Subject: Disinfection robots for sports halls and ice rinks

Hello,

We run the sports venues of a region. Crews now disinfect changing rooms and stands by hand at night. We want a self-driving robot in two parts: a carrier, and a disinfectant mist unit that it collects by itself, carries on its rounds and can leave standing while it does other work. With partner regions we will tender for about 200 a year. Price weighs heavily in the award; we aim at EUR 14,000 each.

The mist unit should put out 3 litres an hour from a 16 litre fill. The robot runs on 24 V, for three hours at an average of 330 W. The carrier must also lift other units that we may order later, up to 60 kg filled. It should drive ahead at 1 m/s, climb wheelchair ramps of 1 in 12 and cross door sills of 8 mm.

Our locker aisles allow a width of 550 mm. Length may be 850 mm, height 1,600 mm and dry mass 90 kg.

It works indoors on smooth, often wet floors. The disinfectant is an oxidiser. Cleaners and visitors may be near, so emergency stops must follow ISO 13850, and gaps that close must respect ISO 13854 for fingers. One person must be able to push a dead robot aside.

Our charging posts stay. Each has two sprung contacts side by side, 110 mm apart and 130 mm above the floor, and gives 8 A.

We expect bidders of the usual kind: an assembly hall with electronics, machining, sheet metal and welding, and suppliers for castings, forgings, gears, springs, extrusions, rubber, printed parts, and moulded or formed plastics.

Regards,
Venues procurement

**Design reasoning**

**What has to be moved**

I budget 79 kg dry, of which the mist unit is 33 kg. Filled with 16 kg of liquid, that unit weighs 49 kg. A later unit of 60 kg is worse: 46 + 60 = 106 kg on the wheels. On a 1 in 12 ramp that asks 106 × 9.81 × 0.083 = 86 N, plus about 21 N for rolling at an assumed 2 %. So the drive must push 107 N for as long as the ramp lasts.

**Fitting a 550 mm aisle and still leaving the load behind**

The unit gets legs and castors of its own, and the carrier lifts it from below. The obvious layout puts the legs astride the carrier, which drives out forwards. The carrier is 463 mm wide over its corner domes and charging contacts, and a 50 mm castor sweeps 42 mm about its swivel. Clearing the body and sweeping outward on both sides makes 463 + 4 × 42 = 631 mm, which is too wide.

So the legs stand before and behind the carrier, and it leaves sideways. That costs length, about 725 mm with the castors swung out, where there is room. The carrier's neck, with cameras and a stop button, stands in front of the unit. A high leg tube on the right would hit it on the way out. The right front leg therefore hangs from a tube that crosses low in front, 226 mm above the floor. The price is that the carrier can leave only to the right.

**Driving sideways without wasting grip**

Four mecanum wheels would do it, but with the lift they make five motors. Three omniwheels at 120 degrees and the lift make four, which two two-axis drivers serve. The price aim decides for three.

Driving ahead, only the rear wheels push; the front one rolls sideways on its rollers. Weight on it is lost grip. The carrier therefore stands on its two rear wheels and two 75 mm castors, and the front wheel is held down with 109 N by its own weight and a soft spring.

Each rear wheel needs 107 / (2 cos 30°) × 0.07 = 4.3 N m. The bought hub motors, 100 W with a 10:1 planetary stage, give 5.5 N m, and 14 at peak. At 150 rpm the robot makes 1.27 m/s ahead.

With 60 kg aboard, a rear wheel bears an estimated 300 N. On its outer row of rollers that acts 61 mm outside the nearest support of its 15 mm axle: 18.3 N m, or 55 MPa. The axle turns in a milled aluminium swing arm. A lever on its flats, a stay and the arm form a parallelogram, so motor torque neither lifts the wheel nor presses it down.

**A lift below a 350 mm deck**

The deck travels 54 mm. Raised, it holds the unit's castors 33 mm off the floor; the other 21 mm draw the 12 mm locating pins clear by 9 mm.

A scissor lift folded to 10 degrees needs 589 / tan 10° = 3.3 kN for 60 kg. Three upright Tr16×4 screws share just the 589 N. At 35 % efficiency they ask 589 × 0.004 / (2π × 0.35) = 1.1 N m of a 2.9 N m gear motor, through one toothed belt. At that efficiency the thread locks itself. With fresh grease, at a friction of 0.1, it only just does, so creep while driving is to be tested; if it creeps, the motor needs a brake. Turned aluminium rams, 35 mm across, run in guide columns and keep side loads off the screws.

The rigid deck plate stays 27 mm from the wall of its well, more than a finger's 25. A soft rubber lip fills most of the gap and carries the bellows. Four pointed pins find the unit from 10 mm aside, and two 250 N permanent magnets hold it without current.

**Three litres an hour from a battery**

Boiling 3 litres an hour takes about 2.2 kW. A six-disc ultrasonic atomiser takes 150 W. It stands in a tray that hangs in the top of the tank, where a pump and overflow holes keep 30 mm of liquid above the discs. A fan sweeps the mist up a 90 mm duct to the funnel on the roof.

Below the filler's mouth the tank holds 370 × 380 × 114 mm, or 16.0 litres. The mouth lies 5 mm under the tray, so overfilling can't flood it. The tank is rotationally moulded HDPE. Tray, hood and duct are polypropylene, with stainless fasteners and EPDM or FKM seals, because of the oxidiser.

The battery gives 25.2 V × 45 Ah = 1,134 Wh, or 3.4 hours at 330 W when drained fully, and 3.1 with a tenth held back.

**Skins for 200 robots a year**

At an assumed EUR 40,000, a mould for one large cover adds EUR 200 to each robot of the first year. So the flat and singly curved covers are ABS sheet, cut and bent hot. The doubly curved ones are vacuum formed, which asks for tapered walls and one open side. Injection moulds are kept for smaller pieces with bosses or deep shapes: the two head halves, the funnel neck and the corner domes. Small odd shapes such as hatch pulls are printed in nylon powder, without tools.

**Plates and posts**

The carrier is a stack of three laser-cut S355 plates, each 4 mm, on sawn aluminium posts. Two milled brackets reach over the castors and tie the lower two plates, so a blow on a castor is taken in their own planes. The mist unit has a 5 mm steel floor on two box rails, and four posts of slotted aluminium profile. Its legs are welded 25 mm tube, bolted under the floor.

**Wires across two joints**

The cable to the deck bends in a loop under the deck. A blind-mate connector with sprung pins feeds the unit. A switch that the unit's rail forces open brings the unit's stop button into the circuit, so an open pin in that circuit stops the robot and a bare deck's pads carry no live supply.

**Putting it together and opening it up**

Wheels, battery and upper plate go on the base plate. The lift, built on the bench, drops into the upper plate's window. Covers, neck and deck follow. The mist unit is built apart, and the carrier drives in from its right.

The atomiser lies open once the duct's coupling is slid up, the fan is unplugged, the hood's six screws are undone and the hood is out. The unit's fuses lie behind a front panel held by magnets. The battery slides out to the right, once a side cover and one stop are off. With the lift's motor dead, the battery must come out first; then 13.5 turns of a hex key lower the deck.

**Check against the tender**

- Collecting and leaving a unit: the geometry allows it, but only to the right and with about half a metre of free floor there, so not inside a 550 mm aisle; docking is to be tested. Raised castors turned inward clear the corner domes by less than 1 mm, so the legs must move outward.
- Mist, 3 l/h: the atomiser's rating; output at the nozzles and throw are to be tested.
- Fill, 16 litres: met as drawn, at 16.0, with nothing left for the mould's tolerance; if the first tanks hold less, the filler's mouth must rise. About half a litre stays below the pick-up.
- Lifting 60 kg: met for a centred load, with 1.1 of 2.9 N m; off-centre loads are to be tested.
- 24 V, 330 W and three hours: met only with a new battery, at 3.1 hours with a tenth held back. Aged to 80 % of its capacity, it gives 2.5, so a pack of about 55 Ah or an earlier exchange has to be settled. The average draw is to be tested.
- 1 m/s ahead: met, at 1.27. No camera looks sideways or back, so it must go slower there.
- Ramp of 1 in 12: met on torque, with 4.3 of 5.5 N m; grip on a wet ramp is to be tested. An 8 degree ramp would pass the rating, so it would have to be short.
- Sill of 8 mm: likely missed on wet floors, otherwise to be tested. Peak thrust is 346 N. The front wheel's 32 mm rollers ask 109 × 1.73 = 189 N of it, and the two castors, with an estimated 330 N on them, 330 × 0.78 = 257 N; wet floors may slip. Those 257 N need a friction of 257 / (2 cos 30° × 300) = 0.49 under the rear wheels. Their own climb asks 0.52 of their load, and so a friction of 0.52 / cos 30° = 0.6, which a wet smooth floor rarely gives. Could such sills have wedges? A 20 mm sill needs a ramp.
- Size: met, at 463 × 725 × 1,405 mm.
- Dry mass: met as drawn, at 79 kg, still an estimate. The scanners, reserve battery, second button, splash shields and any larger main battery must fit into the 11 kg left.
- Oxidiser: materials chosen for it; to be tested by soaking.
- Wet floors: protection from splashes isn't shown. The base plate is open round the hubs and behind the battery, so shields there have to be worked out.
- ISO 13850: missed in front with the unit aboard, otherwise to be tested. There are three buttons on two channels, but the head's faces the unit, with only 17 mm free behind it, and the other two are at the rear. The unit needs a second lit button beside its tablet, in series with its rear one. Its place and wiring are still to be worked out.
- ISO 13854: met at the deck's rim, missed under the unit and beside the neck. The unit's rails close on the deck, its castors close on the floor, and the deck's front edge rises to about 20 mm under its chin. As the carrier drives in, its neck comes within about 12 mm of a front leg's tube. The unit's chin stays about 27 mm clear of the carrier's hump as it is set down; a hump 20 mm higher would leave about 7, less than a finger's 25. The lift runs only while the lidars see nobody in reach, and driving in must keep to the same rule. Safety-rated laser scanners must take over that watch, at a higher price. They are larger than the plain lidars, so their seats in the carrier's corners have to be worked out.
- Pushing by hand: missed with a flat battery, otherwise to be tested. A button releases the wheel brakes with the key off, but a flat battery needs 24 V on the contacts. That fails a dead robot, so a small reserve battery must feed the button. Its size, place, charging and wiring are still to be worked out.
- Charging posts: met in place, with contacts 110 mm apart and 130 mm high on the left flank. Their voltage isn't given, and must suit the battery, which has no charger of its own aboard. A full charge takes at least 45 / 8 = 5.6 hours.
- EUR 14,000: not costed; that must be done, scanners included, before we bid. Three wheels on two drivers, and large covers without injection moulds, serve it.
- 200 a year: the processes are chosen for it; assembly hours and suppliers' output have still to be worked out.

The model that follows still has the plain lidars, legs too near the corner domes, no reserve battery, no splash shields and no stop button beside the tablet. We will not release it for building before all five are put right. We need your answer on the sills and the posts' voltage before then too.

design.py (build123d, millimetres) builds the pieces and their assembly, and ends with product, the parts list, where each made piece names the folder of its shop programs. Part 1 of 5:

FILE: design.py
"""Split-body disinfection robot: an omniwheel carrier with a lifting deck, under a mist module on legs of its own."""

import functools
import math

from build123d import *


UP, DOWN, RIGHT, LEFT, BACK, FRONT = (0, 0, 1), (0, 0, -1), (1, 0, 0), (-1, 0, 0), (0, 1, 0), (0, -1, 0)
BOTH = (1, -1)
CUT = Mode.SUBTRACT
CLEAR = {3: 3.4, 4: 4.5, 5: 5.5, 6: 6.6, 8: 9}  # ISO 273 clearance holes
PITCH = {3: 0.5, 4: 0.7, 5: 0.8, 6: 1, 8: 1.25, 10: 1.5, 12: 1.5, 16: 1.5}
DRAFT, MOULD_DRAFT, SHUT_OFF_DRAFT, TRIM_GAP, BOND_LINE = 3, 1, 5, 0.3, 0.1
EDGE_BREAK = 0.3  # on the cut edges of plates and metal panels that a hand meets, which are drawn square


def sin(angle):
    return math.sin(math.radians(angle))


def cos(angle):
    return math.cos(math.radians(angle))


def tan(angle):
    return math.tan(math.radians(angle))


def polar(radius, angle, about=(0, 0)):
    return about[0] + radius * cos(angle), about[1] + radius * sin(angle)


# Carrier covers
BODY_W, BODY_L, BODY_R, COVER_T = 448, 540, 90, 3
CORNER_X, CORNER_Y = BODY_W / 2 - BODY_R, BODY_L / 2 - BODY_R
SKIRT_Z, SKIRT_SEAM_Z, SIDE_SEAM_Y, SEAM = 35, 101, 165, 1
BAND_Z, COVER_TOP, BAND_T = 180, 210, 1.5
BAND_MID = (BAND_Z + COVER_TOP) / 2
LENS_R, LENS_H, LENS_ARC, LAMP_SLOT_H, LAMP_SLOT_ARC = BODY_R + BAND_T, 23, 82, 14, 72
DOCK_WINDOW_W, DOCK_WINDOW_H, DOCK_WINDOW_Z = 72, 28, 159
DOME_D, DOME_Z, DOME_RISE, DOME_CROWN_R, DOME_T = 86, 58, 15, 115, 2.5
SONAR_D, SONAR_PITCH, SONAR_Y = 14, 32, 124
SHOULDER_TOP, SHOULDER_R, FORMED_T = 230, 16, 2.5
WAIST_X, WAIST_Y, WAIST_CUT, WAIST_T, WAIST_INSET = 192, 197, 88, 2.4, 17
LIDAR_D, LIDAR_AT = 44, (36, 12)  # along and across the corner's diagonal
CROWN_Z, CROWN_T = 271, 4
TOP_Z, RIM_Z, HUMP_Z = CROWN_Z + CROWN_T, 306, 320  # the hump stays 27 clear of the parked module's chin, more than a finger's 25 (ISO 13854)
HUMP_FROM_Y, HUMP_TO_Y, HUMP_BOW, HUMP_ARCH_R, CREST = -155, -15, 420, 1600, 0.65
CROWN_POSTS = [(sx * 92, sy * 168) for sx in BOTH for sy in BOTH]
CROWN_WINDOW = [(-158, -130), (158, -130), (158, 140), (60, 140), (45, 183), (-45, 183), (-60, 140), (-158, 140)]
CROWN_WINDOW_CUT = 45
NECK_CABLE_AT, NECK_CABLE_HOLE = (0, -173), (120, 22)
TOP_SCREWS = [(sx * 166, y) for sx in BOTH for y in (-70, 70)]
STOP_AT, KEY_AT, SWITCH_HOLE, SWITCH_DEPTH = (32, 130), (-32, 130), 22.5, 30
RELEASE_AT, RELEASE_D, RELEASE_DEPTH = (125, 145), 32, 16
PLUG_AT, PLUG_D = (140, -222), 14
CHARGE_Z, CHARGE_PITCH = 130, 110  # on the left flank
CONTACTS = [(side * CHARGE_PITCH / 2, CHARGE_Z) for side in BOTH]

# Neck and head
NECK_W, NECK_FRONT, NECK_BACK, NECK_SPLIT, NECK_R, NECK_T, NECK_Z = 124, -266, -220, -238, 16, 2.5, 364
NECK_FOOT = [(280, 196, -268.5, -188, 30), (322, 176, -268, -196, 27), (340, 150, -267.2, -209, 21), (352, 131, -266.6, -217, 17), (NECK_Z, NECK_W, NECK_FRONT, NECK_BACK, NECK_R)]  # level, width, front, back, radius
HEAD_W, HEAD_H, HEAD_Z, HEAD_FRONT, HEAD_BLEND, HEAD_EDGE_R = 258, 84, 635, -276, 24, 4
VISOR_W, VISOR_H, PANE_T = 248, 74, 2
EYE_X, EYE_D = 90, 60
HEAD_VENT_W, HEAD_VENT_ARC, HEAD_VENT_ANGLE = 3, 44, 50  # under each end of the head, along its seam
EYE_RINGS = [(30, 27), (23, 17), (12.5, 8.5)]
CAMERA_WINDOW = (84, 52, 558)  # width, height, level
STEREO_WINDOW = (80, 18, 514)
NECK_SONAR_Z, NECK_VENT_Z, GRILLE_D = 475, 420, 36
HEAD_STOP_AT, HEAD_STOP_WELL, HEAD_STOP_DEPTH = ((HEAD_W - HEAD_H) / 2, HEAD_Z), (45, 12), 18  # in the head's back: its well's diameter and depth, and its body's depth
HEAD_STOP_Y = NECK_BACK - HEAD_STOP_WELL[1]
NECK_RIM_W, NECK_RIM_T = 2, 2  # inside the neck's open end
NECK_SCREWS = [(sx * 28, z) for sx in BOTH for z in (385, 592)]
SPINE_Y, SPINE_T, SPINE_W, SPINE_TOP = -231, 5, 80, 664

# Deck
DECK_W, DECK_L, DECK_Y, DECK_TOP, DECK_T = 376, 350, 25, 350, 6
DECK_Z = DECK_TOP - DECK_T
STROKE, WELL_GAP, WELL_R, WELL_FLARE = 54, 3, 10, 1.6
DECK_R, DECK_LIP, DECK_LIP_T, DECK_LIP_GRIP, DECK_LIP_WALL = 6, 24, 2.5, 7, 1.5  # the deck's outer 24 are soft, so its plate passes the well's rim by more than a finger's 25 (ISO 13854)
DECK_PLATE = (DECK_W - 2 * DECK_LIP, DECK_L - 2 * DECK_LIP)
UPSTAND, UPSTAND_R, UPSTAND_LAND = (317, 314, 7), 20, 7  # round the well's window
DRAIN_D, DRAINS = 8, [(side * 80, DECK_Y + DECK_L / 2 - 1.5) for side in BOTH]  # they empty the well outside the waist
FOLD, FOLDS = 12, 5

# Module shells
MODULE_W, MODULE_BACK, MODULE_TOP, MODULE_R, SHELL_T = 448, 280, 1122, 60, 3
SIDE_FRONT, SIDE_CORNER_R, ROOF_W = -170, 70, 292
FRAME_Y, FRAME_RIM_Y, FRAME_EDGE_R, FRAME_DRAFT = -192, -100, 20, 1.5
CHIN_Z, CHIN_R, CREASE_Z, CREASE_R, NOSE_Z, NOSE_R = 378, 48, 891, 30, 1000, 24
LEAN, BROW = 17, 22  # forward above the crease, backward above the nose
NOSE_Y = FRAME_Y - (NOSE_Z - CREASE_Z) * math.tan(math.radians(LEAN))
PANEL_W, PANEL_SEAM_Z, PANEL_TOP, PANEL_R = 396, 509, 988, 48
PANEL_SCREWS = [(x, 500) for x in (-189, -65, 65, 189)]
CHIN_SCREW_X, CHIN_SCREW_ANGLE = -148, 27
FRAME_WINDOW = (340, 420, 745)
SPEAKER_Z, SPEAKER_RECESS = 827, (90, 66, 12)
TABLET_W, TABLET_H, TABLET_T, TABLET_UP, VESA = 232, 134, 10, 61, 75  # VESA 75
TABLET_CABLE_AT, TABLET_CABLE_HOLE, TABLET_CABLE_D, TABLET_PORT = (145, 39), 14, 3.5, 0
COWL_R, COWL_T, COWL_SCREW = 10, 1.5, (-11, 9)
CABLE_CLIP_AT, CABLE_CLIP_REACH, CABLE_CLIP_T = (120, -48), 7, 0.8
TABLET_CLIP, CLIP_T = (22, 8), 2
SILL_Z, FLOOR_Z, FLOOR_T = 393, 430, 5
FLOOR_TOP = FLOOR_Z + FLOOR_T
HATCH_L, HATCH_H, HATCH_Y, HATCH_Z, HATCH_T = 326, 222, 50, 629, 1
VENT_D, VENT_PITCH, VENT_COUNT = 4, (16, 13.5), (17, 12)
PULL_W, PULL_H = 26, 32
STRIP_W, HATCH_STRIP_L, PANEL_STRIP_L = 10, 100, 230  # magnet strips
DUCT_Y, DUCT_D, DUCT_T = 143, 90, 2.5

# Funnel
FUNNEL_Z, FUNNEL_FOOT_R, FUNNEL_TOP, FUNNEL_R, FUNNEL_T = 1164, 54, 1312, 191, 2.25
LIP_R, LIP_TOP, SEAL_WALL, SEAL_GRIP, SEAL_BULB_D = 187, 1324, 1.3, 8, 8  # the funnel's upright lip inside the cap
CAP_PROFILE = [(195, 1310), (194, 1330), (150, 1364), (42, 1391), (34, 1405)]
CAP_SCREW_R, CAP_SEAT_Z, CAP_RECESS_D, CAP_POST_D = 160, 1298, 11, 12
FUNNEL_PAD_R, FUNNEL_PAD_D, FUNNEL_PAD_H, FUNNEL_PAD_SLOPE = 156, 48, 6, 36  # raised on its two flanks
NOZZLE_R, NOZZLE_TOP, NOZZLE_D = 126, 1378, 18
SIX = range(0, 360, 60)

# Legs
TUBE_D, TUBE_T, TUBE_BEND_R, RUNG_D = 25, 1.5, 60, 20
LEG_X, LEG_Y, INNER_LEG_X, LEG_REACH = 174, 320, -86, 315
LEG_Z, LEG_FOOT_Z, CROSS_Z, RUNG_ANGLE = FLOOR_Z - TUBE_D / 2, 111, 226, 28
INSERT_H, COPE, RUNG_COPE, RUNG_GAP = 8, 6, 9, 0.25
LEG_BOLTS, CORE_D, CORE_L = (255, 300), 21.6, 75
LEG_CASTOR = dict(wheel=50, tread=20, height=70, trail=17, race=36)
PEDAL = [(12, -18), (28, -18, 6), (34, -23, 3), (40, -24)]  # of the two rear leg castors
BASE_CASTOR = dict(wheel=75, tread=24, height=100, trail=23, race=50)

# Carrier frame
PLATE_T, BASE_TOP, UPPER_TOP = 4, 38, 163
BASE_Z, UPPER_Z = BASE_TOP - PLATE_T, UPPER_TOP - PLATE_T
FRAME_POST_D, CROWN_POST_D = 20, 16
FRAME_POSTS = [(sx * x, y) for sx in BOTH for x, y in ((143, 75), (66, 215))]
CASTORS = [(side * 148, -194) for side in BOTH]
KNEE_T, KNEE_NOSE, KNEE_FOOT, KNEE_SKEW = 20, 14, (66, 96), 28  # the castor brackets; lengths run inward from the swivel's axis
KNEE_FOOT_SCREWS, KNEE_TOP_SCREWS = (74, 88), (0, 44, 88)
RIB, RIB_L, SKIRT_BAR_T, COVER_POST_L, END_POST_X, SIDE_POST_Y, WASHER_T = 15, 90, 10, 95, 112, 88, 0.8
FLANK_POST_X, END_POST_Y = BODY_W / 2 - COVER_T - RIB / 2, COVER_T + RIB / 2 - BODY_L / 2
END_POSTS = [(sx * x, y) for sx in BOTH for x, y in ((END_POST_X, END_POST_Y), (FLANK_POST_X, RIB / 2 - CORNER_Y))]
SIDE_POSTS = [(FLANK_POST_X, sy * SIDE_POST_Y) for sy in BOTH]
BATTERY, BATTERY_Y, BATTERY_PORT_Z, STRAP_T, STRAP_FOOT = (220, 164, 80), -19, 50, 1.5, 20
BATTERY_STRAP_W, BATTERY_STOP_W, BATTERY_STOP_SCREWS = 80, 50, [(13, side * 15) for side in BOTH]
BATTERY_SCREWS = [(0, BATTERY_Y + side * (BATTERY[1] / 2 + 13.5)) for side in BOTH]
BASE_WINDOWS = [(76, 124, (52, BATTERY_Y)), (76, 124, (-52, BATTERY_Y)), (80, 90, (0, 145))]
PAD, PAD_GAP = (150, 15, 6), 4  # foam under the straps, squeezed by a third
GROMMET_HOLE, GROMMETS = 26, [(55, 176), (-55, 176)]
MOTOR_GROMMET_HOLE, MOTOR_GROMMETS = 38, [(138, 38), (-138, 38), (-76, -133)]  # a motor's plug, 29 across its corners, passes
BRACKET_R, BRACKET_W, BRACKET_H, BRACKET_T, BRACKET_SCREWS = 68, 96, 42, 3, [(53, 38), (53, -38)]
LIDAR_BASE, LIDAR_EARS = (56, 21), [(-27, 20), (-27, -20)]
LAMP, SONAR_BOX, DOCK_SENSOR = (50, 14, 8), (50, 20, 12), (68, 22, 10)
PLUG_HOLE = 11.5
# The floor sensors look out and down through the dark band, which passes infrared. They meet the floor 380 before the front wheel, 410 behind the rear ones and 140 beside them.
FLOOR_SENSOR, FLOOR_EYE, FLOOR_EYE_D, FLOOR_TILT, FLOOR_SETBACK = (20, 13, 8), (118, 190), 14, 38, 11.5
COMPUTER, COMPUTER_AT = (124, 84, 36), (0, -197)
DRIVER, DRIVER_AT = (116, 58, 30), (176, -62)
CONVERTER, CONVERTER_AT = (56, 44, 22), (172, 105)
POWER_BOARD, POWER_AT = (196, 74), (0, 229)
CONTROL_BOARD, CONTROL_AT = (96, 80), (-150, 108)
BOARD_T, BOARD_EDGE, STANDOFF_D, STANDOFF_L, EYE_STANDOFF_L = 1.6, 5, 4.2, 16, 30
EYE_BOARD, EYE_SCREWS = (240, 64), [(sx * 30, sy * 20) for sx in BOTH for sy in BOTH]
SPINE_SCREWS, CAMERA_DEPTH, CAMERA_SCREW_X = [(x, -206) for x in (-30, -10, 10, 30)], 27, 22.5
SOCKETS = {"Mini-Fit 2x6": (27, 10, 9), "XT30": (10.6, 5.6, 6), "XT60": (16.2, 8.6, 8), "JST XH 2": (7.7, 6.1, 5), "JST XH 3": (10.2, 6.1, 5), "Micro-Fit 2": (7.3, 7.3, 6), "USB-A": (12.5, 5.1, 12)}  # across, and deep
DRIVER_PORTS = {"wheel": ("Mini-Fit 2x6", 42), "supply": ("XT30", 14), "bus": ("JST XH 3", -12), "second axis": ("Mini-Fit 2x6", -40)}
COMPUTER_PORTS = {"supply": ("Micro-Fit 2", 8, 34), "bus": ("JST XH 2", -14, 34), "front lidar": ("USB-A", 50, 34), "rear lidar": ("USB-A", -50, 34), "depth": ("USB-A", 44, 17), "stereo": ("USB-A", 24, 17)}
DEPTH_CAMERA, STEREO_CAMERA = (72, 40, 20), (72, 18, 8)  # width, height, and the socket's distance from the back
CONTACT_D, CONTACT_H, CONTACT_STUD = 30, 8, 13

# Wheel units: x outward along the axle from the middle of the swing arm, y along the arm
# The carrier stands on its rear wheels and front castors, so the wheels' grip grows with the load; the front wheel follows the floor on a soft spring.
WHEEL_D, WHEEL_W, WHEEL_X = 140, 64, 58
WHEELS = {"front": ((0, -222), -90, 1), "right": ((152, 188), 30, 1), "left": ((-152, 188), 150, -1)}  # middle, heading of the axle, hand of the arm
AXLE_Z, AXLE_D, AXLE_THREAD, AXLE_FLATS, HUB_D, HUB_FACES = WHEEL_D / 2, 15, 12, 10, 70, (-32, 25)
HUB_CAP_D, HUB_CAP_L, HUB_LEAD_ANGLE = 62, 11, 35  # the fixed cap over brake and encoder; its lead leans toward the arm's pivot
ROLLERS, ROLLER_D, ROLLER_L = 8, 32, 28  # side-on, the front wheel mounts a 10 mm sill with 270 N of the rear wheels' 346
RIM_T, RIM_SCREWS = 4, [polar(27, angle) for angle in SIX]
ARM_W, ARM_H, ARM_ENDS, PIVOT_Y, SPRING_Y = 24, 28, (-72, 48), -60, 30
PIN_D, BUSH_D, AXLE_BUSH_D, CLEVIS_W, CLEVIS_L, CLEVIS_FLOOR = 10, 12, 17, 42, 32, 10
CLEVIS_GAP, CLEVIS_SCREWS = ARM_W + 2.2, (-9, 9)
LEVER_L, LEVER_T, STAY_W, STAY_T, STAY_PIN_L = 36, 8, 20, 10, 12
AXLE_SHOULDER, AXLE_STUB = -WHEEL_X - CLEVIS_GAP / 2, 2 * LEVER_T
SPRING_D, SPRING_L, GUIDE_D, ARM_SLOT, SLEEVE_L = 24, 56, 10, (22, 11), 38
FRONT_SPRING = dict(wire=2, coils=9, free=90, buffer=3, swing=(-8.5, 11))  # 1.7 N/mm: 109 N on the wheel, and 3.8 N more a mm
REAR_SPRING = dict(wire=3.5, coils=7, free=61.5, buffer=12, swing=(-3.4, 11))  # 25 N/mm: 232 N on the wheel; the bare carrier's tail rides 2 higher

# Lift
LIFT_T, LIFT_MARGIN, LIFT_WINDOW = 8, 41, 26
LIFT_TOP = UPPER_TOP + LIFT_T
LIFT_SCREWS, MOTOR_AT, IDLERS = [(100, -30), (0, 150), (-100, -30)], (0, -97), [(-36, -55), (36, -55)]
LIFT_BOLTS = [(sx * x, y) for sx in BOTH for x, y in ((69, -92), (108, 26), (57, 118))]
THREE = (90, 210, 330)
BEARING, HOUSING_H, HOUSING_SCREW_R, FLANGE_T = (10, 26, 8), 21, 34.5, 6  # 7000 bearings
SCREW_D, LEAD, NUT_D, NUT_L, NUT_FLANGE, NUT_SCREW_R, COLLAR_T = 16, 4, 26, 24, 52, 21.5, 4  # Tr16x4
NUT_Z = LIFT_TOP + HOUSING_H + 1 + STROKE
SCREW_TOP = NUT_Z + NUT_L + 1
RAM_D, RAM_L, RAM_END = 35, DECK_Z - NUT_Z - FLANGE_T, 13
COLUMN_D, COLUMN_BORE, COLUMN_FLANGE, COLUMN_FOOT, RAM_BUSH = 59, 54, 80, 7, (39, 20)
COLUMN_Z = LIFT_TOP + FLANGE_T
COLUMN_H = DECK_Z - STROKE - 3 - COLUMN_Z
PULLEY_Z, PULLEY_H, PULLEY_TEETH, PULLEY_D, SHAFT_FLAT = 134, 26, 24, 37.1, 4.5  # HTD 5M
BELT_W, BELT_T, IDLER_D, MOTOR_SCREWS = 15, 1.8, 26, [polar(20, angle) for angle in range(45, 360, 90)]
GUARD_DEPTH, GUARD_T, GUARD_WALL, GUARD_RIM, WINDING_HOLE = 33, 1.8, 29, 42, 8
GUARD_SCREWS = [(sx * x, y) for sx in BOTH for x, y in ((50, -107), (72, 95))]
HOME_AT, HOME_SCREWS, HOME_EYE_Z = (53, LIFT_SCREWS[0][1]), (-12, 12), 25
RAIL_X, RAIL, RAIL_YS = 135, (40, FLOOR_Z - DECK_TOP, 2), (-95, 166)
PIN_YS, PIN_OFFSET, LOCATOR_D, LOCATOR_H, LOCATOR_TIP, LOCATOR_CONE = (-70, 145), 25, 20, 12, 3, 9  # they pass 9 under the parked module's rails
LOCATOR_HOLE, LOCATOR_MOUTH = LOCATOR_D + 1, LOCATOR_D + 3  # the pins find their holes from 10 aside
LOCATORS = [(RAIL_X, PIN_YS[0]), (RAIL_X, PIN_YS[1]), (-RAIL_X, PIN_YS[0]), (-RAIL_X, PIN_YS[1] - PIN_OFFSET)]
MAGNET_D, MAGNET_L, MAGNET_PROUD, MAGNETS = 34, 36, 1, [(side * 92, 105) for side in BOTH]
MAGNET_SCREWS, ARMATURE_D, ARMATURE_H = [(side * 24, 0) for side in BOTH], 40, 12
COUPLER, COUPLER_Y, COUPLER_SCREWS, COUPLER_H = (56, 26), -30, (-36, 36), 12
SPRING_PIN_FREE, SPRING_PIN_PRESSED = 6, 4
SEAT_SWITCH, SEAT_SWITCH_AT, SEAT_SCREWS = (26, 34, 30), (RAIL_X, 30), [(0, side * 23) for side in BOTH]
HAND_HOLE, HAND_HOLE_AT = (120, 66), (-42, 26)

# Module frame
PROFILE, POST_X, POST_YS, POST_TOP = 20, 211, (-87, 268), 1055  # 20 x 20, slot 6
SHELL_SCREW_ZS, BULKHEAD_SCREW_ZS, REAR_SCREW_ZS = (480, 765, 1010), (790, 1035), (455, 740, 1035)
SILL_T, PANEL_T, BULKHEAD_Z, ROOF_RAIL_X = 1.5, 2, 745, 140
BULKHEAD_Y, REAR_Y = POST_YS[0] - PROFILE / 2, POST_YS[1] + PROFILE / 2
ROOF_RAIL_Z = MODULE_TOP - SHELL_T - PROFILE / 2
ROOF_SCREWS = [(sx * ROOF_RAIL_X, y) for sx in BOTH for y in (-60, 240)]
FRAME_RIBS = [(sx * 185, z) for sx in BOTH for z in (765, 865)]
CHIN_RIBS = [(sx * 125, FRAME_Y + SHELL_T + RIB / 2) for sx in BOTH]
DOOR, DOOR_Z, HINGE_ZS, HINGE_T, LOCK_X = (340, 300), 850, (750, 950), 6, 145
HINGE_X = -DOOR[0] / 2 - 1
CAM_W, CAM_L, CAM_CRANK, CAM_RAMP, CAM_RAMP_ANGLE = 18, 38, (20, 10.1), 10, 18
HANGER_SCREWS = [(sx * 62, COUPLER_Y) for sx in BOTH]
MIST_BOARD, MIST_AT, BOOSTER, BOOSTER_AT = (170, 90), (-65, 860), (100, 74, 32), (110, 880)
MODULE_STOP_AT = (0, 1060)

# Wet system
MAT_T, DRIP_T, DRIP = 2, 1.7, (402, 408.5, 16)  # the tray's springy rim lies between the front posts and the straps
TANK, TANK_Y, TANK_R, TANK_T = (380, 390, 240), 50, 15, 5  # 16 litres under the mist tray
TANK_Z = FLOOR_TOP + MAT_T + DRIP_T
BEARER, BEARER_L, BEARER_XS = 20, 340, (-150, -50, 50, 150)  # they hold the tank's floor above the tap's bore
SUMP, SUMP_R, SUMP_BACK = (60, 50, 56), 9, TANK_Y + TANK[1] / 2 + 2
TANK_TOP = TANK_Z + TANK[2]
TANK_STRAP_X, TANK_STRAP_W, STRAP_SPLAY = 165, 16, 10
STRAP_Z = TANK_TOP + PAD_GAP
TANK_SCREWS = [(sx * TANK_STRAP_X, TANK_Y + sy * (TANK[1] / 2 + STRAP_SPLAY + 13)) for sx in BOTH for sy in BOTH]
LID, LID_X, LID_Y, LID_T, LID_LAP = (240, 320), -34, 68, 8, 19  # it rises behind the bulkhead, and leaves by the rear door with all that hangs on it
GASKET_T, GASKET_GAP, LID_INSERT_D = 3, 2, 6  # the inserts' flanges leave the foam squeezed by a third
LID_Z = TANK_TOP + GASKET_GAP
LID_TOP = LID_Z + LID_T
LID_SCREWS = [(LID_X + i * (LID[0] - LID_LAP) / 2, LID_Y + j * (LID[1] - LID_LAP) / 6) for i in (-1, 0, 1) for j in (-3, -1, 1, 3) if i or abs(j) == 3]
TRAY, TRAY_X, TRAY_T, TRAY_FLANGE = (154, 268, 98), -23, 2.6, (178, 280)
TRAY_FLOOR = LID_Z - TRAY[2] + TRAY_T
TRAY_SCREWS = [(TRAY_X + sx * 83, LID_Y + y) for sx in BOTH for y in (-116, -20, 116)]
ATOMISER_AT, ATOMISER_L, ATOMISER_CASE_L, ATOMISER_PITCH = (-4, 80), 188, 159, (58, 172.8)  # it and its screws lie wholly under the hood's mouth
ATOMISER_SLOTS = [(sx * ATOMISER_PITCH[0] / 2, sy * ATOMISER_PITCH[1] / 2) for sx in BOTH for sy in BOTH]
ATOMISER_Z, CLEAT = TRAY_FLOOR + GASKET_GAP, (80, 20, 10)  # it stands on inserts, in two cleats under the tray
DISC_Z, LIQUID_OVER_DISCS, WEIR_D, WEIR_HEAD = 24.5, 30, 12, 5  # the pump's litre a minute stands 5 high in the overflow holes
FAN_AT, FAN_W, FAN_H, FAN_SCREWS = (0, 0), 80, 25, [(sx * 35.75, sy * 35.75) for sx in BOTH for sy in BOTH]
HOOD, HOOD_Y, HOOD_FLANGE, HOOD_MOUTH = (116, 266, 110), LID_Y, (144, 286), (102, 258)
HOOD_SCREWS = [(side * 65, HOOD_Y + y) for side in BOTH for y in (-100, 0, 100)]
HOOD_Z, HOOD_T = LID_TOP + GASKET_GAP, 2.3
HOOD_TOP = HOOD_Z + HOOD[2]
FAN_GASKET_T, BAFFLE_W, BAFFLE_YS, BAFFLE_DROP, SPACER_D, SPACER_T = 1, 92, (-43, 50), 30, 8, 1.5
FAN_Z, FAN_PORT = HOOD_TOP + 0.85 * FAN_GASKET_T, (-FAN_W / 2, -26, 8)
PUMP_AT, PUMP_PORT, PUMP_SCREWS = (-108, 60), (-16, 32, 18), [(sx * 24, 0) for sx in BOTH]
PICKUP_AT, INLET_AT, VALVE_AT, PROBE_AT, GLANDS = (-121, -62), (-84, -20), (-62, 110), (-122, 180), [(-84, -46), (-121, 135)]
TAP_Z, TAP_GAP, TANK_BACK = 464, 1.6, TANK_Y + TANK[1] / 2
FULL_Z = LID_Z - TRAY[2] - 5  # the filler's mouth: the tank can't be filled beyond its 16 litres, or up to the mist tray
FILLER_AT, FILLER_D, FILLER_T, FILLER_DEPTH = (100, 314), 42, 4, 76
FILLER_Z = FULL_Z - FILLER_DEPTH + FILLER_D / 2 - FILLER_T + 0.5
SOCKET_SCREW_R, SOCKET_FLANGE, SOCKET_DEPTH, THROAT_D, FUNNEL_SCREW_R = 59, 3, 26, 76, 44
SOCKET_R, SEAL_R = SOCKET_SCREW_R + 7, DUCT_D / 2 + 2
SPIGOT_L, COUPLING_L, COUPLING_GRIP, DUCT_FLANGE_T = 95, 110, 30, 3  # the duct ends high enough for the lifted tank lid to pass under it
LEAD_IN_L, LEAD_IN_ANGLE, LEAD_IN_R, LEAD_IN_TIP_R = 3, 15, 2, 0.3  # on tube ends that are pushed through a seal (ISO 3601-2)
COUPLING_Z = HOOD_TOP - HOOD_T + SPIGOT_L - COUPLING_GRIP
DUCT_Z, DUCT_TOP = COUPLING_Z + COUPLING_L - COUPLING_GRIP, MODULE_TOP + SOCKET_DEPTH - 3
NECK_BOLTS = [polar(SOCKET_SCREW_R, angle + 30) for angle in SIX]


# Features that many pieces share


def level(z):
    return Plane.XY.offset(z)


def facing(y):
    """A sketch plane in x and z, whose normal points to the front."""
    return Plane.XZ.offset(-y)


def flank(x):
    """A sketch plane in y and z, whose normal points to the right."""
    return Plane.YZ.offset(x)


def block(xs, ys, zs, mode=Mode.ADD):
    with Locations([tuple(sum(span) / 2 for span in (xs, ys, zs))]):
        Box(*(abs(span[1] - span[0]) for span in (xs, ys, zs)), mode=mode)


def across(width, middle=0):
    return middle - width / 2, middle + width / 2


def bosses(d, starts, way, length, mode=Mode.ADD):
    with Locations([Plane(start, z_dir=way).location for start in starts]):
        Cylinder(d / 2, length, align=(Align.CENTER, Align.CENTER, Align.MIN), mode=mode)


def drafted(d, starts, way, length, draft, mode=Mode.ADD):
    """Bosses or cored holes that widen from d by the draft angle."""
    with Locations([Plane(start, z_dir=way).location for start in starts]):
        Cone(d / 2, d / 2 + length * tan(draft), length, align=(Align.CENTER, Align.CENTER, Align.MIN), mode=mode)


def holes(d, starts, way, depth):
    bosses(d, starts, way, depth, CUT)


def tapped(d, starts, way, depth):
    """Blind threads, drilled three pitches deeper."""
    core = round(d - PITCH[d] + 0.01, 1)
    holes(d, starts, way, depth)
    holes(core, starts, way, depth + 3 * PITCH[d])
    with Locations([Plane(start, z_dir=way).offset(depth + 3 * PITCH[d]).location for start in starts]):
        Cone(core / 2, 0, 0.3 * core, align=(Align.CENTER, Align.CENTER, Align.MIN), mode=CUT)


def countersunk(d, starts, depth):
    """Holes from above for ISO 10642 heads."""
    with Locations(list(starts)):
        CounterSinkHole(CLEAR[d] / 2, 1.12 * d, depth, 90)


def circles(d, spots, mode=CUT):
    with Locations(list(spots)):
        Circle(d / 2, mode=mode)


def oblong(plane, width, height, radius, middle=(0, 0)):
    with BuildSketch(plane) as sketch:
        with Locations(middle):
            if radius >= height / 2:
                SlotOverall(width, height)
            else:
                RectangleRounded(width, height, radius)
    return sketch.sketch


def outline(plane, corners):
    """A polygon of (u, v) or (u, v, radius) corners."""
    points = [corner[:2] for corner in corners]
    clockwise = sum(a[0] * b[1] - a[1] * b[0] for a, b in zip(points, points[1:] + points[:1])) < 0
    with BuildSketch(plane) as sketch:
        Polygon(*(points[::-1] if clockwise else points), align=None)
        for u, v, radius in (corner for corner in corners if len(corner) > 2):
            fillet(sketch.vertices().sort_by_distance((u, v, 0))[0], radius)
    return sketch.sketch


def beside(path, gap):
    """The open path of (u, v) or (u, v, radius) corners, moved to its left by gap."""
    ways = [(Vector(b[:2]) - Vector(a[:2])).normalized() for a, b in zip(path, path[1:])]
    moved = []
    for corner, before, after in zip(path, ways[:1] + ways, ways + ways[-1:]):
        point = Vector(corner[:2]) + Vector(UP).cross(before + after) * (gap / (1 + before.dot(after)))
        moved.append((point.X, point.Y, *(radius - gap * math.copysign(1, before.cross(after).Z) for radius in corner[2:])))
    return moved


def strip(plane, path, thickness):
    """The section of a bent sheet that lies to the left of its path."""
    return outline(plane, list(path) + beside(path, thickness)[::-1])


def turned(profile, mode=Mode.ADD):
    revolve(outline(Plane.XZ, profile), Axis.Z, mode=mode)


def sector(plane, inner, outer, heading, arc, about=(0, 0)):
    with BuildSketch(plane) as sketch:
        with BuildLine():
            ends = [[polar(radius, heading + k * arc / 2, about) for k in (-1, 0, 1)] for radius in (inner, outer)]
            ThreePointArc(*ends[1])
            Line(ends[1][2], ends[0][2])
            ThreePointArc(*ends[0][::-1])
            Line(ends[0][0], ends[1][0])
        make_face()
    return sketch.sketch


def grille(pitch):
    """Staggered holes within a round grille."""
    spots = [((i + j % 2 / 2) * pitch, j * pitch * sin(60)) for i in range(-6, 7) for j in range(-6, 7)]
    return [spot for spot in spots if math.hypot(*spot) < GRILLE_D / 2]


# Carrier covers


def wrap(z, proud, thickness):
    """The section of a cover that wraps round the front of the carrier."""
    x, y, radius = BODY_W / 2 + proud, BODY_L / 2 + proud, BODY_R + proud
    end = -SIDE_SEAM_Y - SEAM / 2
    return strip(level(z), [(-x, end), (-x, -y, radius), (x, -y, radius), (x, end)], thickness)


def lamp_slots():
    for side in BOTH:
        slot = sector(level(BAND_MID - LAMP_SLOT_H / 2), BODY_R - 2 * COVER_T, BODY_R + COVER_T, -90 + side * 45, LAMP_SLOT_ARC, (side * CORNER_X, -CORNER_Y))
        extrude(slot, LAMP_SLOT_H, dir=UP, mode=CUT)


def wedge_place(side):
    """Where a floor sensor's beam enters an end cover: z runs inward, and x down toward the corner."""
    return Plane((side * FLOOR_EYE[0], COVER_T - BODY_L / 2, FLOOR_EYE[1]), (side, 0, -1), BACK).location


def floor_eyes():
    holes(FLOOR_EYE_D, [spot(wedge_place(side), COVER_T / 2 * tan(FLOOR_TILT), 0) for side in BOTH], FRONT, COVER_T)


def make_skirt():
    with BuildPart() as skirt:
        extrude(wrap(SKIRT_Z, 0, COVER_T), SKIRT_SEAM_Z - SEAM - SKIRT_Z)
    return skirt.part


def make_front_cover():
    with BuildPart() as cover:
        extrude(wrap(SKIRT_SEAM_Z, 0, COVER_T), COVER_TOP - SKIRT_SEAM_Z)
        lamp_slots()
        floor_eyes()
        extrude(oblong(facing(-BODY_L / 2), DOCK_WINDOW_W - 10, DOCK_WINDOW_H - 10, 6, (0, DOCK_WINDOW_Z)), -COVER_T, mode=CUT)
    return cover.part


def make_rear_cover():
    with BuildPart() as cover:
        extrude(wrap(SKIRT_SEAM_Z, 0, COVER_T), COVER_TOP - SKIRT_SEAM_Z)
        lamp_slots()
        floor_eyes()
        with BuildSketch(facing(-BODY_L / 2)):
            circles(SWITCH_HOLE, [STOP_AT, KEY_AT], Mode.ADD)
        extrude(amount=-COVER_T, mode=CUT)
    return cover.part


def sonar_spots():
    return [(side * SONAR_Y + k * SONAR_PITCH / 2, BAND_MID) for side in BOTH for k in BOTH]


def side_strip(bottom, thickness):
    with BuildPart() as cover:
        with BuildSketch():
            with Locations((0, (bottom + COVER_TOP) / 2)):
                Rectangle(2 * SIDE_SEAM_Y - SEAM, COVER_TOP - bottom)
            circles(SONAR_D + 0.5, sonar_spots())
        extrude(amount=thickness)
    return cover.part


def make_side_cover():
    with BuildPart() as cover:
        add(side_strip(SKIRT_SEAM_Z, COVER_T))
        holes(SWITCH_HOLE, [(*RELEASE_AT, 0)], UP, COVER_T)
    return cover.part


def make_charging_cover():
    with BuildPart() as cover:
        add(side_strip(SKIRT_SEAM_Z, COVER_T))
        holes(10.5, [(*at, 0) for at in CONTACTS], UP, COVER_T)
        extrude(oblong(Plane.XY, DOCK_WINDOW_W - 10, DOCK_WINDOW_H - 10, 6, (0, CHARGE_Z)), COVER_T, mode=CUT)
    return cover.part


def make_side_skirt():
    with BuildPart() as skirt:
        block(across(2 * SIDE_SEAM_Y - SEAM), (SKIRT_Z, SKIRT_SEAM_Z - SEAM), (0, COVER_T))
    return skirt.part


def make_side_band():
    return side_strip(BAND_Z, BAND_T)


def make_end_band():
    with BuildPart() as band:
        extrude(wrap(BAND_Z, BAND_T, BAND_T), COVER_TOP - BAND_Z)
        lamp_slots()
    return band.part


def make_amber_lens():
    with BuildPart() as lens:
        extrude(sector(Plane.XY, LENS_R, LENS_R + BAND_T, 0, LENS_ARC), LENS_H / 2, both=True)
    return lens.part


def pane(width, height, radius, thickness=PANE_T):
    with BuildPart() as window:
        extrude(oblong(Plane.XY, width, height, radius), thickness)
    return window.part


def make_dock_window():
    return pane(DOCK_WINDOW_W, DOCK_WINDOW_H, 11, BAND_T)


def dome_body(wall):
    radius, crown, apex, foot = DOME_D / 2 - wall, DOME_CROWN_R - wall, BODY_R + DOME_RISE - wall, BODY_R - 14
    corner = (apex - crown + math.sqrt(crown**2 - radius**2), radius)
    with BuildPart() as body:
        with BuildSketch() as section:
            with BuildLine():
                TangentArc((apex, 0), corner, tangent=BACK)
                Polyline(corner, (foot, radius + (corner[0] - foot) * tan(MOULD_DRAFT)), (foot, 0), (apex, 0))
            make_face()
            fillet(section.vertices().sort_by_distance((*corner, 0))[0], 7 - wall)
        revolve(axis=Axis.X)
    return body.part


def make_corner_dome():
    """A hollow buffer about the corner's diagonal; its back is shaped to the skirt."""
    with BuildPart() as dome:
        add(dome_body(0))
        add(dome_body(DOME_T), mode=CUT)
        Cylinder(BODY_R, 2 * DOME_D, rotation=(0, 0, 180), mode=CUT)
    return dome.part


def waist_outline(z, inset):
    """The core of the lidar slot; two opposite corners stand back for the lidars."""
    x, y, cut, radius = WAIST_X - inset, WAIST_Y - inset, WAIST_CUT - 0.6 * inset, 40 - inset
    return outline(level(z), [(-x, -y, radius), (x - cut, -y, radius), (x, cut - y, radius), (x, y, radius), (cut - x, y, radius), (-x, y - cut, radius)])


def corner_place(k, z=0):
    """The frame of a corner, with x outward along its diagonal: front right, rear right, rear left, front left."""
    heading = 90 * k - 45
    return Pos(math.copysign(CORNER_X, cos(heading)), math.copysign(CORNER_Y, sin(heading)), z) * Rot(0, 0, heading)


def lidar_spots():
    return [tuple((corner_place(k) * Pos(*LIDAR_AT)).position)[:2] for k in (0, 2)]


def crown_window(z):
    (left, front), (right, _), (_, back), *notch, _ = CROWN_WINDOW
    cut = CROWN_WINDOW_CUT
    corners = [(left, front), (right - cut, front), (right, front + cut), (right, back), *notch, (left + cut, back), (left, back - cut)]
    return outline(level(z), [(*corner, 10) for corner in corners])


def shoulder_body(inset, below=0):
    grow = BAND_T - inset + below * tan(DRAFT)
    with BuildPart() as body:
        extrude(oblong(level(COVER_TOP - below), BODY_W + 2 * grow, BODY_L + 2 * grow, BODY_R + grow), SHOULDER_TOP - BOND_LINE - inset - COVER_TOP + below, taper=DRAFT)
        fillet(body.edges().group_by(Axis.Z)[-1], SHOULDER_R - inset)
    return body.part


def shoulder_windows():
    with BuildSketch() as windows:
        add(waist_outline(0, 4))
        circles(LIDAR_D + 4, lidar_spots(), Mode.ADD)
    return windows.sketch


def make_shoulder():
    with BuildPart() as shoulder:
        add(shoulder_body(0))
        add(shoulder_body(FORMED_T, 1), mode=CUT)
        extrude(shoulder_windows(), CROWN_Z, mode=CUT)
        split(bisect_by=level(COVER_TOP + TRIM_GAP))
    return shoulder.part


def waist_body(inset):
    foot = SHOULDER_TOP + WAIST_T - inset
    with BuildPart() as body:
        block(across(BODY_W + 20), across(BODY_L + 20), (SHOULDER_TOP - 10, foot))
        extrude(waist_outline(foot, inset), CROWN_Z - inset - foot, taper=DRAFT)
        fillet(body.edges().group_by(Axis.Z)[-1], 6 - inset)
        fillet(body.faces().filter_by(Plane.XY).sort_by(Axis.Z)[1].inner_wires()[0].edges(), 3 + inset)
    return body.part


def waist_trim():
    with BuildSketch() as trim:
        RectangleRounded(BODY_W - 2 * WAIST_INSET, BODY_L - 2 * WAIST_INSET, BODY_R - WAIST_INSET)
        add(crown_window(0), mode=CUT)
        circles(LIDAR_D + 4, lidar_spots())
        with Locations(NECK_CABLE_AT):
            SlotOverall(*NECK_CABLE_HOLE, mode=CUT)
    return trim.sketch


def make_waist():
    with BuildPart() as waist:
        add(waist_body(0))
        add(waist_body(WAIST_T), mode=CUT)
        extrude(waist_trim(), TOP_Z, mode=Mode.INTERSECT)
        holes(CLEAR[6], [(*spot, CROWN_Z) for spot in CROWN_POSTS + TOP_SCREWS], DOWN, WAIST_T)
    return waist.part


def roll_point(k, straight, along, turn):
    """A point of the roll round the deck's well, at corner k or on the side after it: turn 0 is the outer rim, 90 the crest, 180 the top of the well's wall."""
    ends = [(1, -1), (1, 1), (-1, 1), (-1, -1), (1, -1)][k : k + 2]
    sx, sy = (a + (b - a) * along * straight for a, b in zip(*ends))
    heading = 90 * (k if straight else k - 1 + along)
    rim = Vector(polar(BODY_R + BAND_T, heading, (sx * CORNER_X, sy * CORNER_Y)))
    well = Vector(polar(WELL_R + WELL_GAP + WELL_FLARE, heading, (sx * (DECK_W / 2 - WELL_R), DECK_Y + sy * (DECK_L / 2 - WELL_R))))
    share = CREST * (0.9 * (1 - cos(turn)) + 0.1 * sin(turn)) if turn <= 90 else CREST - (1 - CREST) * cos(turn)
    x, y, _ = rim + (well - rim) * share
    t = min(max((y + x * x / HUMP_BOW - HUMP_TO_Y) / (HUMP_FROM_Y - HUMP_TO_Y), 0), 1)
    rise = RIM_Z - TOP_Z + (HUMP_Z - RIM_Z - x * x / (2 * HUMP_ARCH_R)) * t * t * (3 - 2 * t)
    return Vector(x, y, TOP_Z + rise * (sin(turn) if turn <= 90 else 0.7 + 0.3 * sin(turn)))


def roll_ring(turn, wall, flat=False):
    """A ring of that roll, a wall's thickness under its surface; flat: dropped onto the crown plate."""

    def point(k, straight, along):
        lengthwise = roll_point(k, straight, along + 1e-4, turn) - roll_point(k, straight, along - 1e-4, turn)
        crosswise = roll_point(k, straight, along, turn + 0.01) - roll_point(k, straight, along, turn - 0.01)
        x, y, z = roll_point(k, straight, along, turn) - lengthwise.normalized().cross(crosswise.normalized()).normalized() * wall
        return Vector(x, y, TOP_Z if flat else z)

    runs = [[point(k, straight, i / steps) for i in range(steps)] for k in range(4) for straight, steps in ((False, 12), (True, 20))]
    return Wire([Edge.make_spline(run + onward[:1], parameters=list(range(len(run) + 1))) for run, onward in zip(runs, runs[1:] + runs[:1])])


@functools.cache
def top_body(wall):
    """The top cover's roll as a solid, swelling into a hump and the neck's foot at the front; with a wall, the room under it."""
    rings = [roll_ring(turn, wall, turn == 0) for turn in range(0, 181, 15)]
    foot = roll_ring(180, wall - WELL_FLARE, True)
    skins = Shell.make_loft(rings[:7]), Shell.make_loft(rings[6:]), Shell.make_loft([rings[-1], foot], ruled=True)
    sections = [oblong(level(z), width - wall * (2 if z == NECK_Z else 2.4), back - front - 2 * wall, radius - wall, (0, (front + back) / 2)) for z, width, front, back, radius in NECK_FOOT]
    with BuildPart() as body:
        add(Solid(Shell([*(face for skin in skins for face in skin.faces()), Face(rings[0], [foot])])).fix())
        loft(sections)
        if wall:
            extrude(sections[-1], 8, taper=DRAFT)
    return body.part


@functools.cache
def plug_seat():
    point, normal = top_body(0).find_intersection_points(Axis((*PLUG_AT, NECK_Z), DOWN))[0]
    return Plane(point, z_dir=normal)


def upstand_body(wall):
    width, length, height = UPSTAND
    with BuildPart() as body:
        extrude(oblong(level(TOP_Z), width - 2 * wall, length - 2 * wall, UPSTAND_R - wall, (0, DECK_Y)), FORMED_T + height - wall, taper=DRAFT)
        fillet(body.edges().group_by(Axis.Z)[-1], 6 - wall)
    return body.part


def well_window(z):
    return oblong(level(z), UPSTAND[0] - 2 * UPSTAND_LAND, UPSTAND[1] - 2 * UPSTAND_LAND, UPSTAND_R - UPSTAND_LAND, (0, DECK_Y))


def make_top_cover():
    with BuildPart() as cover:
        add(top_body(0))
        add(top_body(FORMED_T), mode=CUT)
        lap = WELL_GAP + FORMED_T / 2
        extrude(oblong(level(TOP_Z), DECK_W + 2 * lap, DECK_L + 2 * lap, WELL_R + lap, (0, DECK_Y)), FORMED_T)
        add(upstand_body(0))
        add(upstand_body(FORMED_T), mode=CUT)
        extrude(well_window(TOP_Z), RIM_Z - TOP_Z, mode=CUT)
        holes(CLEAR[4], [(*spot, TOP_Z) for spot in TOP_SCREWS], UP, FORMED_T)
        holes(DRAIN_D, [(*spot, TOP_Z) for spot in DRAINS], UP, FORMED_T)
        holes(PLUG_D, [plug_seat().offset(1).origin], -plug_seat().z_dir, 6)
    return cover.part


# Neck and head


@functools.cache
def head_body(wall):
    with BuildPart() as body:
        with BuildSketch(facing(NECK_SPLIT)) as shape:
            with Locations((0, HEAD_Z)):
                SlotOverall(HEAD_W - 2 - 2 * wall, HEAD_H - 2 - 2 * wall)
                Rectangle(NECK_W - 2 * wall, HEAD_Z - NECK_Z - TRIM_GAP + wall, align=(Align.CENTER, Align.MAX))
            fillet([v for v in shape.vertices().group_by(Axis.Y)[1] if abs(v.X) < NECK_W / 2 + 1], HEAD_BLEND + wall)
        extrude(shape.sketch, NECK_SPLIT - NECK_FRONT - wall, taper=MOULD_DRAFT)
        extrude(-shape.sketch.face(), NECK_BACK - NECK_SPLIT - wall, taper=MOULD_DRAFT)
        rims = body.edges().group_by(Axis.Y)
        fillet([edge for edge in rims[0] + rims[-1] if edge.center().Z > NECK_Z + 2], NECK_R - wall)
        extrude(oblong(facing(NECK_SPLIT - 0.1), HEAD_W - 2 * wall, HEAD_H - 2 * wall, HEAD_H, (0, HEAD_Z)), NECK_SPLIT - 0.1 - HEAD_FRONT - wall - PANE_T * bool(wall), taper=MOULD_DRAFT)
        fillet([edge for edge in body.edges(Select.NEW) if edge.center().Y < NECK_SPLIT - 1], NECK_T / 2 + wall)  # under the chin
        fillet(body.edges().group_by(Axis.Y)[0], HEAD_EDGE_R - wall)
    return body.part


def cut_under(z, draft):
    """Ends the neck at a level that rises by the draft on both sides of its seam."""
    keel = [(y, z + abs(y - NECK_SPLIT) * tan(draft)) for y in (NECK_FRONT, NECK_SPLIT, NECK_BACK)]
    extrude(outline(Plane.YZ, [*keel, (NECK_BACK, z - 10), (NECK_FRONT, z - 10)]), NECK_W / 2, both=True, mode=CUT)


@functools.cache
def head_hollow():
    """The room inside. The edge of the rim at the neck's open end leans, so that the mould's halves shut on each other at an angle there."""
    top, sides = NECK_Z + TRIM_GAP + NECK_RIM_T, (NECK_FRONT + NECK_T + NECK_RIM_W, NECK_SPLIT, NECK_BACK - NECK_T - NECK_RIM_W)
    front, seam, back = ((NECK_W / 2 - NECK_T - NECK_RIM_W / 2 - abs(y - NECK_SPLIT) * tan(SHUT_OFF_DRAFT), y) for y in sides)
    half = [(*front, NECK_R - NECK_T - NECK_RIM_W), seam, (*back, NECK_R - NECK_T - NECK_RIM_W)]
    with BuildPart() as hollow:
        add(head_body(NECK_T))
        cut_under(top, MOULD_DRAFT)
        fillet([edge for edge in hollow.edges(Select.NEW) if abs(edge.center().Y - NECK_SPLIT) > 0.1], NECK_T / 4)
        extrude(outline(level(NECK_Z), half + [(-x, *rest) for x, *rest in half[::-1]]), 2 * NECK_T, both=True)
        cut_under(NECK_Z - NECK_T, SHUT_OFF_DRAFT)
    return hollow.part


def head_vents():
    plane, x = facing(NECK_SPLIT - TRIM_GAP - HEAD_VENT_W), (HEAD_W - HEAD_H) / 2
    return [sector(plane, HEAD_H / 2 - 2 * NECK_T, HEAD_H / 2 + 1, side * (90 - HEAD_VENT_ANGLE) - 90, HEAD_VENT_ARC, (side * x, HEAD_Z)) for side in BOTH]

def make_head_shell():
    with BuildPart() as shell:
        add(head_body(0))
        add(head_hollow(), mode=CUT)
        split(bisect_by=facing(NECK_SPLIT - TRIM_GAP))
        extrude(oblong(facing(HEAD_FRONT), VISOR_W + 0.6, VISOR_H + 0.6, VISOR_H, (0, HEAD_Z)), -PANE_T, mode=CUT)
        for vent in head_vents():
            extrude(vent, HEAD_VENT_W, dir=BACK, mode=CUT)
        holes(EYE_D + 6, [(side * EYE_X, HEAD_FRONT, HEAD_Z) for side in BOTH], BACK, PANE_T + NECK_T + 1)
        for width, height, z in (CAMERA_WINDOW, STEREO_WINDOW):
            extrude(oblong(facing(NECK_FRONT + 1), width + 5, height + 5, height, (0, z)), -3)
            extrude(oblong(facing(NECK_FRONT), width + 0.6, height + 0.6, height, (0, z)), -PANE_T, mode=CUT)
            extrude(oblong(facing(NECK_FRONT), width - 6, height - 6, height, (0, z)), -5, mode=CUT)
        holes(SONAR_D + 0.5, [(side * SONAR_PITCH / 2, NECK_FRONT, NECK_SONAR_Z) for side in BOTH], BACK, NECK_T)
        holes(2, [(u, NECK_FRONT, NECK_VENT_Z + v) for u, v in grille(5.5)], BACK, NECK_T + 1)
        drafted(7, [(x, SPINE_Y, z) for x, z in NECK_SCREWS], FRONT, SPINE_Y - NECK_FRONT - 1, 0.6)
        drafted(2.9, [(x, SPINE_Y, z) for x, z in NECK_SCREWS], FRONT, 29, -0.6, CUT)
    return shell.part


def make_head_back():
    with BuildPart() as shell:
        add(head_body(0))
        add(head_hollow(), mode=CUT)
        split(bisect_by=facing(NECK_SPLIT), keep=Keep.BOTTOM)
        seats = [(x, SPINE_Y + SPINE_T, z) for x, z in NECK_SCREWS]
        drafted(11.5, seats, BACK, NECK_BACK - SPINE_Y - SPINE_T - 1, MOULD_DRAFT)
        holes(4, seats, BACK, NECK_T)
        drafted(7.5, [(x, y + NECK_T, z) for x, y, z in seats], BACK, 10, MOULD_DRAFT, CUT)
        (x, z), (well, depth) = HEAD_STOP_AT, HEAD_STOP_WELL
        drafted(well + 2 * NECK_T, [(x, HEAD_STOP_Y - NECK_T, z)], BACK, depth + 1, MOULD_DRAFT)
        fillet(shell.edges(Select.NEW), NECK_T / 2)
        fillet(shell.faces().sort_by_distance((x, HEAD_STOP_Y - NECK_T, z))[0].edges(), 1.5 * NECK_T)
        drafted(well, [(x, HEAD_STOP_Y, z)], BACK, depth + 1, MOULD_DRAFT, CUT)
        fillet(shell.faces().sort_by_distance((x, HEAD_STOP_Y, z))[0].edges(), NECK_T / 2)
        holes(SWITCH_HOLE, [(x, HEAD_STOP_Y, z)], FRONT, NECK_T)
    return shell.part


def make_visor():
    with BuildPart() as visor:
        with BuildSketch():
            SlotOverall(VISOR_W, VISOR_H)
            for side in BOTH:
                add([sector(Plane.XY, inner, outer, heading, 120 - math.degrees(1.6 / inner), (side * EYE_X, 0)) for outer, inner in EYE_RINGS for heading in (90, 210, 330)], mode=CUT)
                circles(7, [(side * EYE_X, 0)])
        extrude(amount=PANE_T)
    return visor.part


def ring(outer, inner, height):
    with BuildPart() as part:
        with BuildSketch():
            Circle(outer / 2)
            if inner:
                Circle(inner / 2, mode=CUT)
        extrude(amount=height)
    return part.part


def make_eye_diffuser():
    return ring(EYE_D + 5, 0, PANE_T)


def make_camera_window():
    return pane(*CAMERA_WINDOW[:2], CAMERA_WINDOW[1])


def make_stereo_window():
    return pane(*STEREO_WINDOW[:2], STEREO_WINDOW[1])


def make_bellows():
    height, cloth = DECK_Z - TOP_Z - FORMED_T, 1.6
    with BuildPart() as bellows:
        for inset, mode in ((2, Mode.ADD), (2 + cloth, CUT)):
            for k in range(2 * FOLDS + 1):
                with BuildSketch(level(height * k / (2 * FOLDS))):
                    Rectangle(DECK_W - 2 * (inset + FOLD * (k % 2)), DECK_L - 2 * (inset + FOLD * (k % 2)))
            loft(ruled=True, mode=mode)
    return bellows.part


# Module shells


def front_line():
    """The module's face in y and z, from under the chin up over the brow; the inside lies to its right."""
    return [(0, CHIN_Z + FRAME_Y * tan(DRAFT)), (FRAME_Y, CHIN_Z, CHIN_R), (FRAME_Y, CREASE_Z, CREASE_R), (NOSE_Y, NOSE_Z, NOSE_R), (NOSE_Y + 160 * tan(BROW), NOSE_Z + 160)]


def arch(y, inset, bottom):
    """The module's outline seen from the front."""
    x, top, radius = MODULE_W / 2 - inset, MODULE_TOP - inset, MODULE_R - inset
    return outline(facing(y), [(-x, bottom), (x, bottom), (x, top, radius), (-x, top, radius)])


def brow_plane():
    """The tablet's seat: x to the right, y up the brow."""
    return Plane((0, NOSE_Y + TABLET_UP * sin(BROW), NOSE_Z + TABLET_UP * cos(BROW)), RIGHT, (0, -cos(BROW), sin(BROW)))


@functools.cache
def frame_body(wall, past=0):
    depth, rim = 150, SHELL_T + 0.3 + wall
    line = beside(front_line(), -wall)
    with BuildPart() as body:
        loft([arch(FRAME_RIM_Y + past, rim - past * tan(FRAME_DRAFT), DECK_TOP), arch(FRAME_RIM_Y - depth, rim + depth * tan(FRAME_DRAFT), DECK_TOP)], ruled=True)
        extrude(outline(flank(0), [*line, (0, line[-1][1])]), MODULE_W, both=True, mode=Mode.INTERSECT)
        face = [f for f in body.faces() if abs(f.center().X) < 1 and f.center().Y < FRAME_RIM_Y - 1 and f.normal_at().Z < 0.9]
        edges = [edge for f in face for edge in f.edges()]
        fillet([edge for edge in edges if abs(edge.center().X) > 1 or edge.center().Z > MODULE_TOP - 20], FRAME_EDGE_R - wall)
    return body.part


def frame_windows(y):
    width, height, z = FRAME_WINDOW
    with BuildSketch(facing(y)) as windows:
        with Locations((0, z)):
            RectangleRounded(width, height, 30)
        circles(TUBE_D + 4, [(-LEG_X, LEG_Z), (INNER_LEG_X, LEG_Z)], Mode.ADD)
    return windows.sketch


def chin_seat():
    """Where the screw under the left leg bears on the lower panel."""
    axis = CHIN_SCREW_X, FRAME_Y + CHIN_R, CHIN_Z + CHIN_R * tan(45 - DRAFT / 2)
    return Plane(axis, RIGHT, (0, -cos(CHIN_SCREW_ANGLE), -sin(CHIN_SCREW_ANGLE))).offset(CHIN_R + SHELL_T)


def make_front_frame():
    with BuildPart() as frame:
        add(frame_body(0))
        add(frame_body(SHELL_T, 1), mode=CUT)
        extrude(frame_windows(FRAME_RIM_Y), 150, mode=CUT)
        holes(CLEAR[4], [(x, FRAME_Y, z) for x, z in PANEL_SCREWS], BACK, SHELL_T)
        holes(20, [(x, FRAME_Y + CHIN_R, CHIN_Z + CHIN_R * tan(45 - DRAFT / 2)) for x, _ in CHIN_RIBS], (0, -cos(35), -sin(35)), CHIN_R + 1)  # for the driver, behind the lower panel
        holes(2.7, [chin_seat().origin], -chin_seat().z_dir, 2 * SHELL_T + 1)
        with BuildSketch(brow_plane()):
            with GridLocations(VESA, VESA, 2, 2):
                Circle(CLEAR[4] / 2)
            circles(TABLET_CABLE_HOLE, [TABLET_CABLE_AT], Mode.ADD)
            circles(2.2, [CABLE_CLIP_AT, *shifted([COWL_SCREW], TABLET_CABLE_AT)], Mode.ADD)
        extrude(amount=-SHELL_T - 1, mode=CUT)
    return frame.part


def make_upper_panel():
    line = [(FRAME_Y, PANEL_SEAM_Z + SEAM), *front_line()[2:3], (NOSE_Y, NOSE_Z)]
    slope = Plane((0, FRAME_Y, CREASE_Z), RIGHT, (0, -cos(LEAN), -sin(LEAN)))
    top, x = (PANEL_TOP - CREASE_Z) / cos(LEAN), PANEL_W / 2
    with BuildPart() as panel:
        extrude(strip(flank(0), line, SHELL_T), x, both=True)
        extrude(outline(slope, [(-x, 20), (-x, top, PANEL_R), (x, top, PANEL_R), (x, 20), (2 * x, 20), (2 * x, 2 * top), (-2 * x, 2 * top), (-2 * x, 20)]), 10, both=True, mode=CUT)
        extrude(oblong(facing(FRAME_Y), *SPEAKER_RECESS, (0, SPEAKER_Z)), SHELL_T, mode=CUT)
    return panel.part


def make_lower_panel():
    under = CHIN_R + 22
    line = [(FRAME_Y + under, CHIN_Z - under * tan(DRAFT)), front_line()[1], (FRAME_Y, PANEL_SEAM_Z)]
    with BuildPart() as panel:
        extrude(strip(flank(0), line, SHELL_T), PANEL_W / 2, both=True)
        for x in (-LEG_X, INNER_LEG_X):
            holes(TUBE_D + 5, [(x, FRAME_Y - 5, LEG_Z)], BACK, 15)
        holes(4, [(x, FRAME_Y, z) for x, z in PANEL_SCREWS], FRONT, SHELL_T)
        holes(CLEAR[4], [chin_seat().origin], -chin_seat().z_dir, SHELL_T + 1)
    return panel.part


def make_right_shell():
    x, bottom = MODULE_W / 2, FLOOR_Z + SEAM
    with BuildPart() as shell:
        extrude(strip(facing(MODULE_BACK), [(x, bottom), (x, MODULE_TOP, MODULE_R), (ROOF_W / 2 + SEAM / 2, MODULE_TOP)], SHELL_T), MODULE_BACK - SIDE_FRONT)
        fillet(shell.edges().filter_by(Axis.X).group_by(Axis.Z)[0].sort_by(Axis.Y)[0], SIDE_CORNER_R)
        extrude(oblong(flank(x), HATCH_L + 2 * SEAM, HATCH_H + 2 * SEAM, 9, (HATCH_Y, HATCH_Z)), -SHELL_T, mode=CUT)
        holes(CLEAR[4], [(x, y, z) for y in POST_YS for z in SHELL_SCREW_ZS], LEFT, SHELL_T)
    return shell.part


def make_left_shell():
    with BuildPart() as shell:
        add(make_right_shell())
        mirror(about=Plane.YZ, mode=Mode.REPLACE)
    return shell.part


def hatch_vents():
    (du, dv), (nu, nv) = VENT_PITCH, VENT_COUNT
    vents = [((i - (nu - 1 - j % 2) / 2) * du, (j - (nv - 1) / 2) * dv) for j in range(nv) for i in range(nu - j % 2)]
    return [(u, v) for u, v in vents if abs(u) > PULL_W or abs(v) > PULL_H - 6]


def make_hatch():
    with BuildPart() as hatch:
        with BuildSketch():
            RectangleRounded(HATCH_L, HATCH_H, 8)
            circles(VENT_D, hatch_vents())
            RectangleRounded(PULL_W - 4, PULL_H - 4, 3, mode=CUT)
        extrude(amount=HATCH_T)
    return hatch.part


def make_hatch_pull():
    with BuildPart() as pull:
        extrude(oblong(Plane.XY, PULL_W, PULL_H, 5), 1)
        extrude(oblong(Plane.XY, PULL_W - 4, PULL_H - 4, 3), -12)
        extrude(oblong(level(-1.5), PULL_W - 7, PULL_H - 7, 2), -9, mode=CUT)
        extrude(oblong(level(1), PULL_W - 7, PULL_H - 13, 2, (0, -3)), -2.5, mode=CUT)  # leaves a lip for the fingertip
    return pull.part
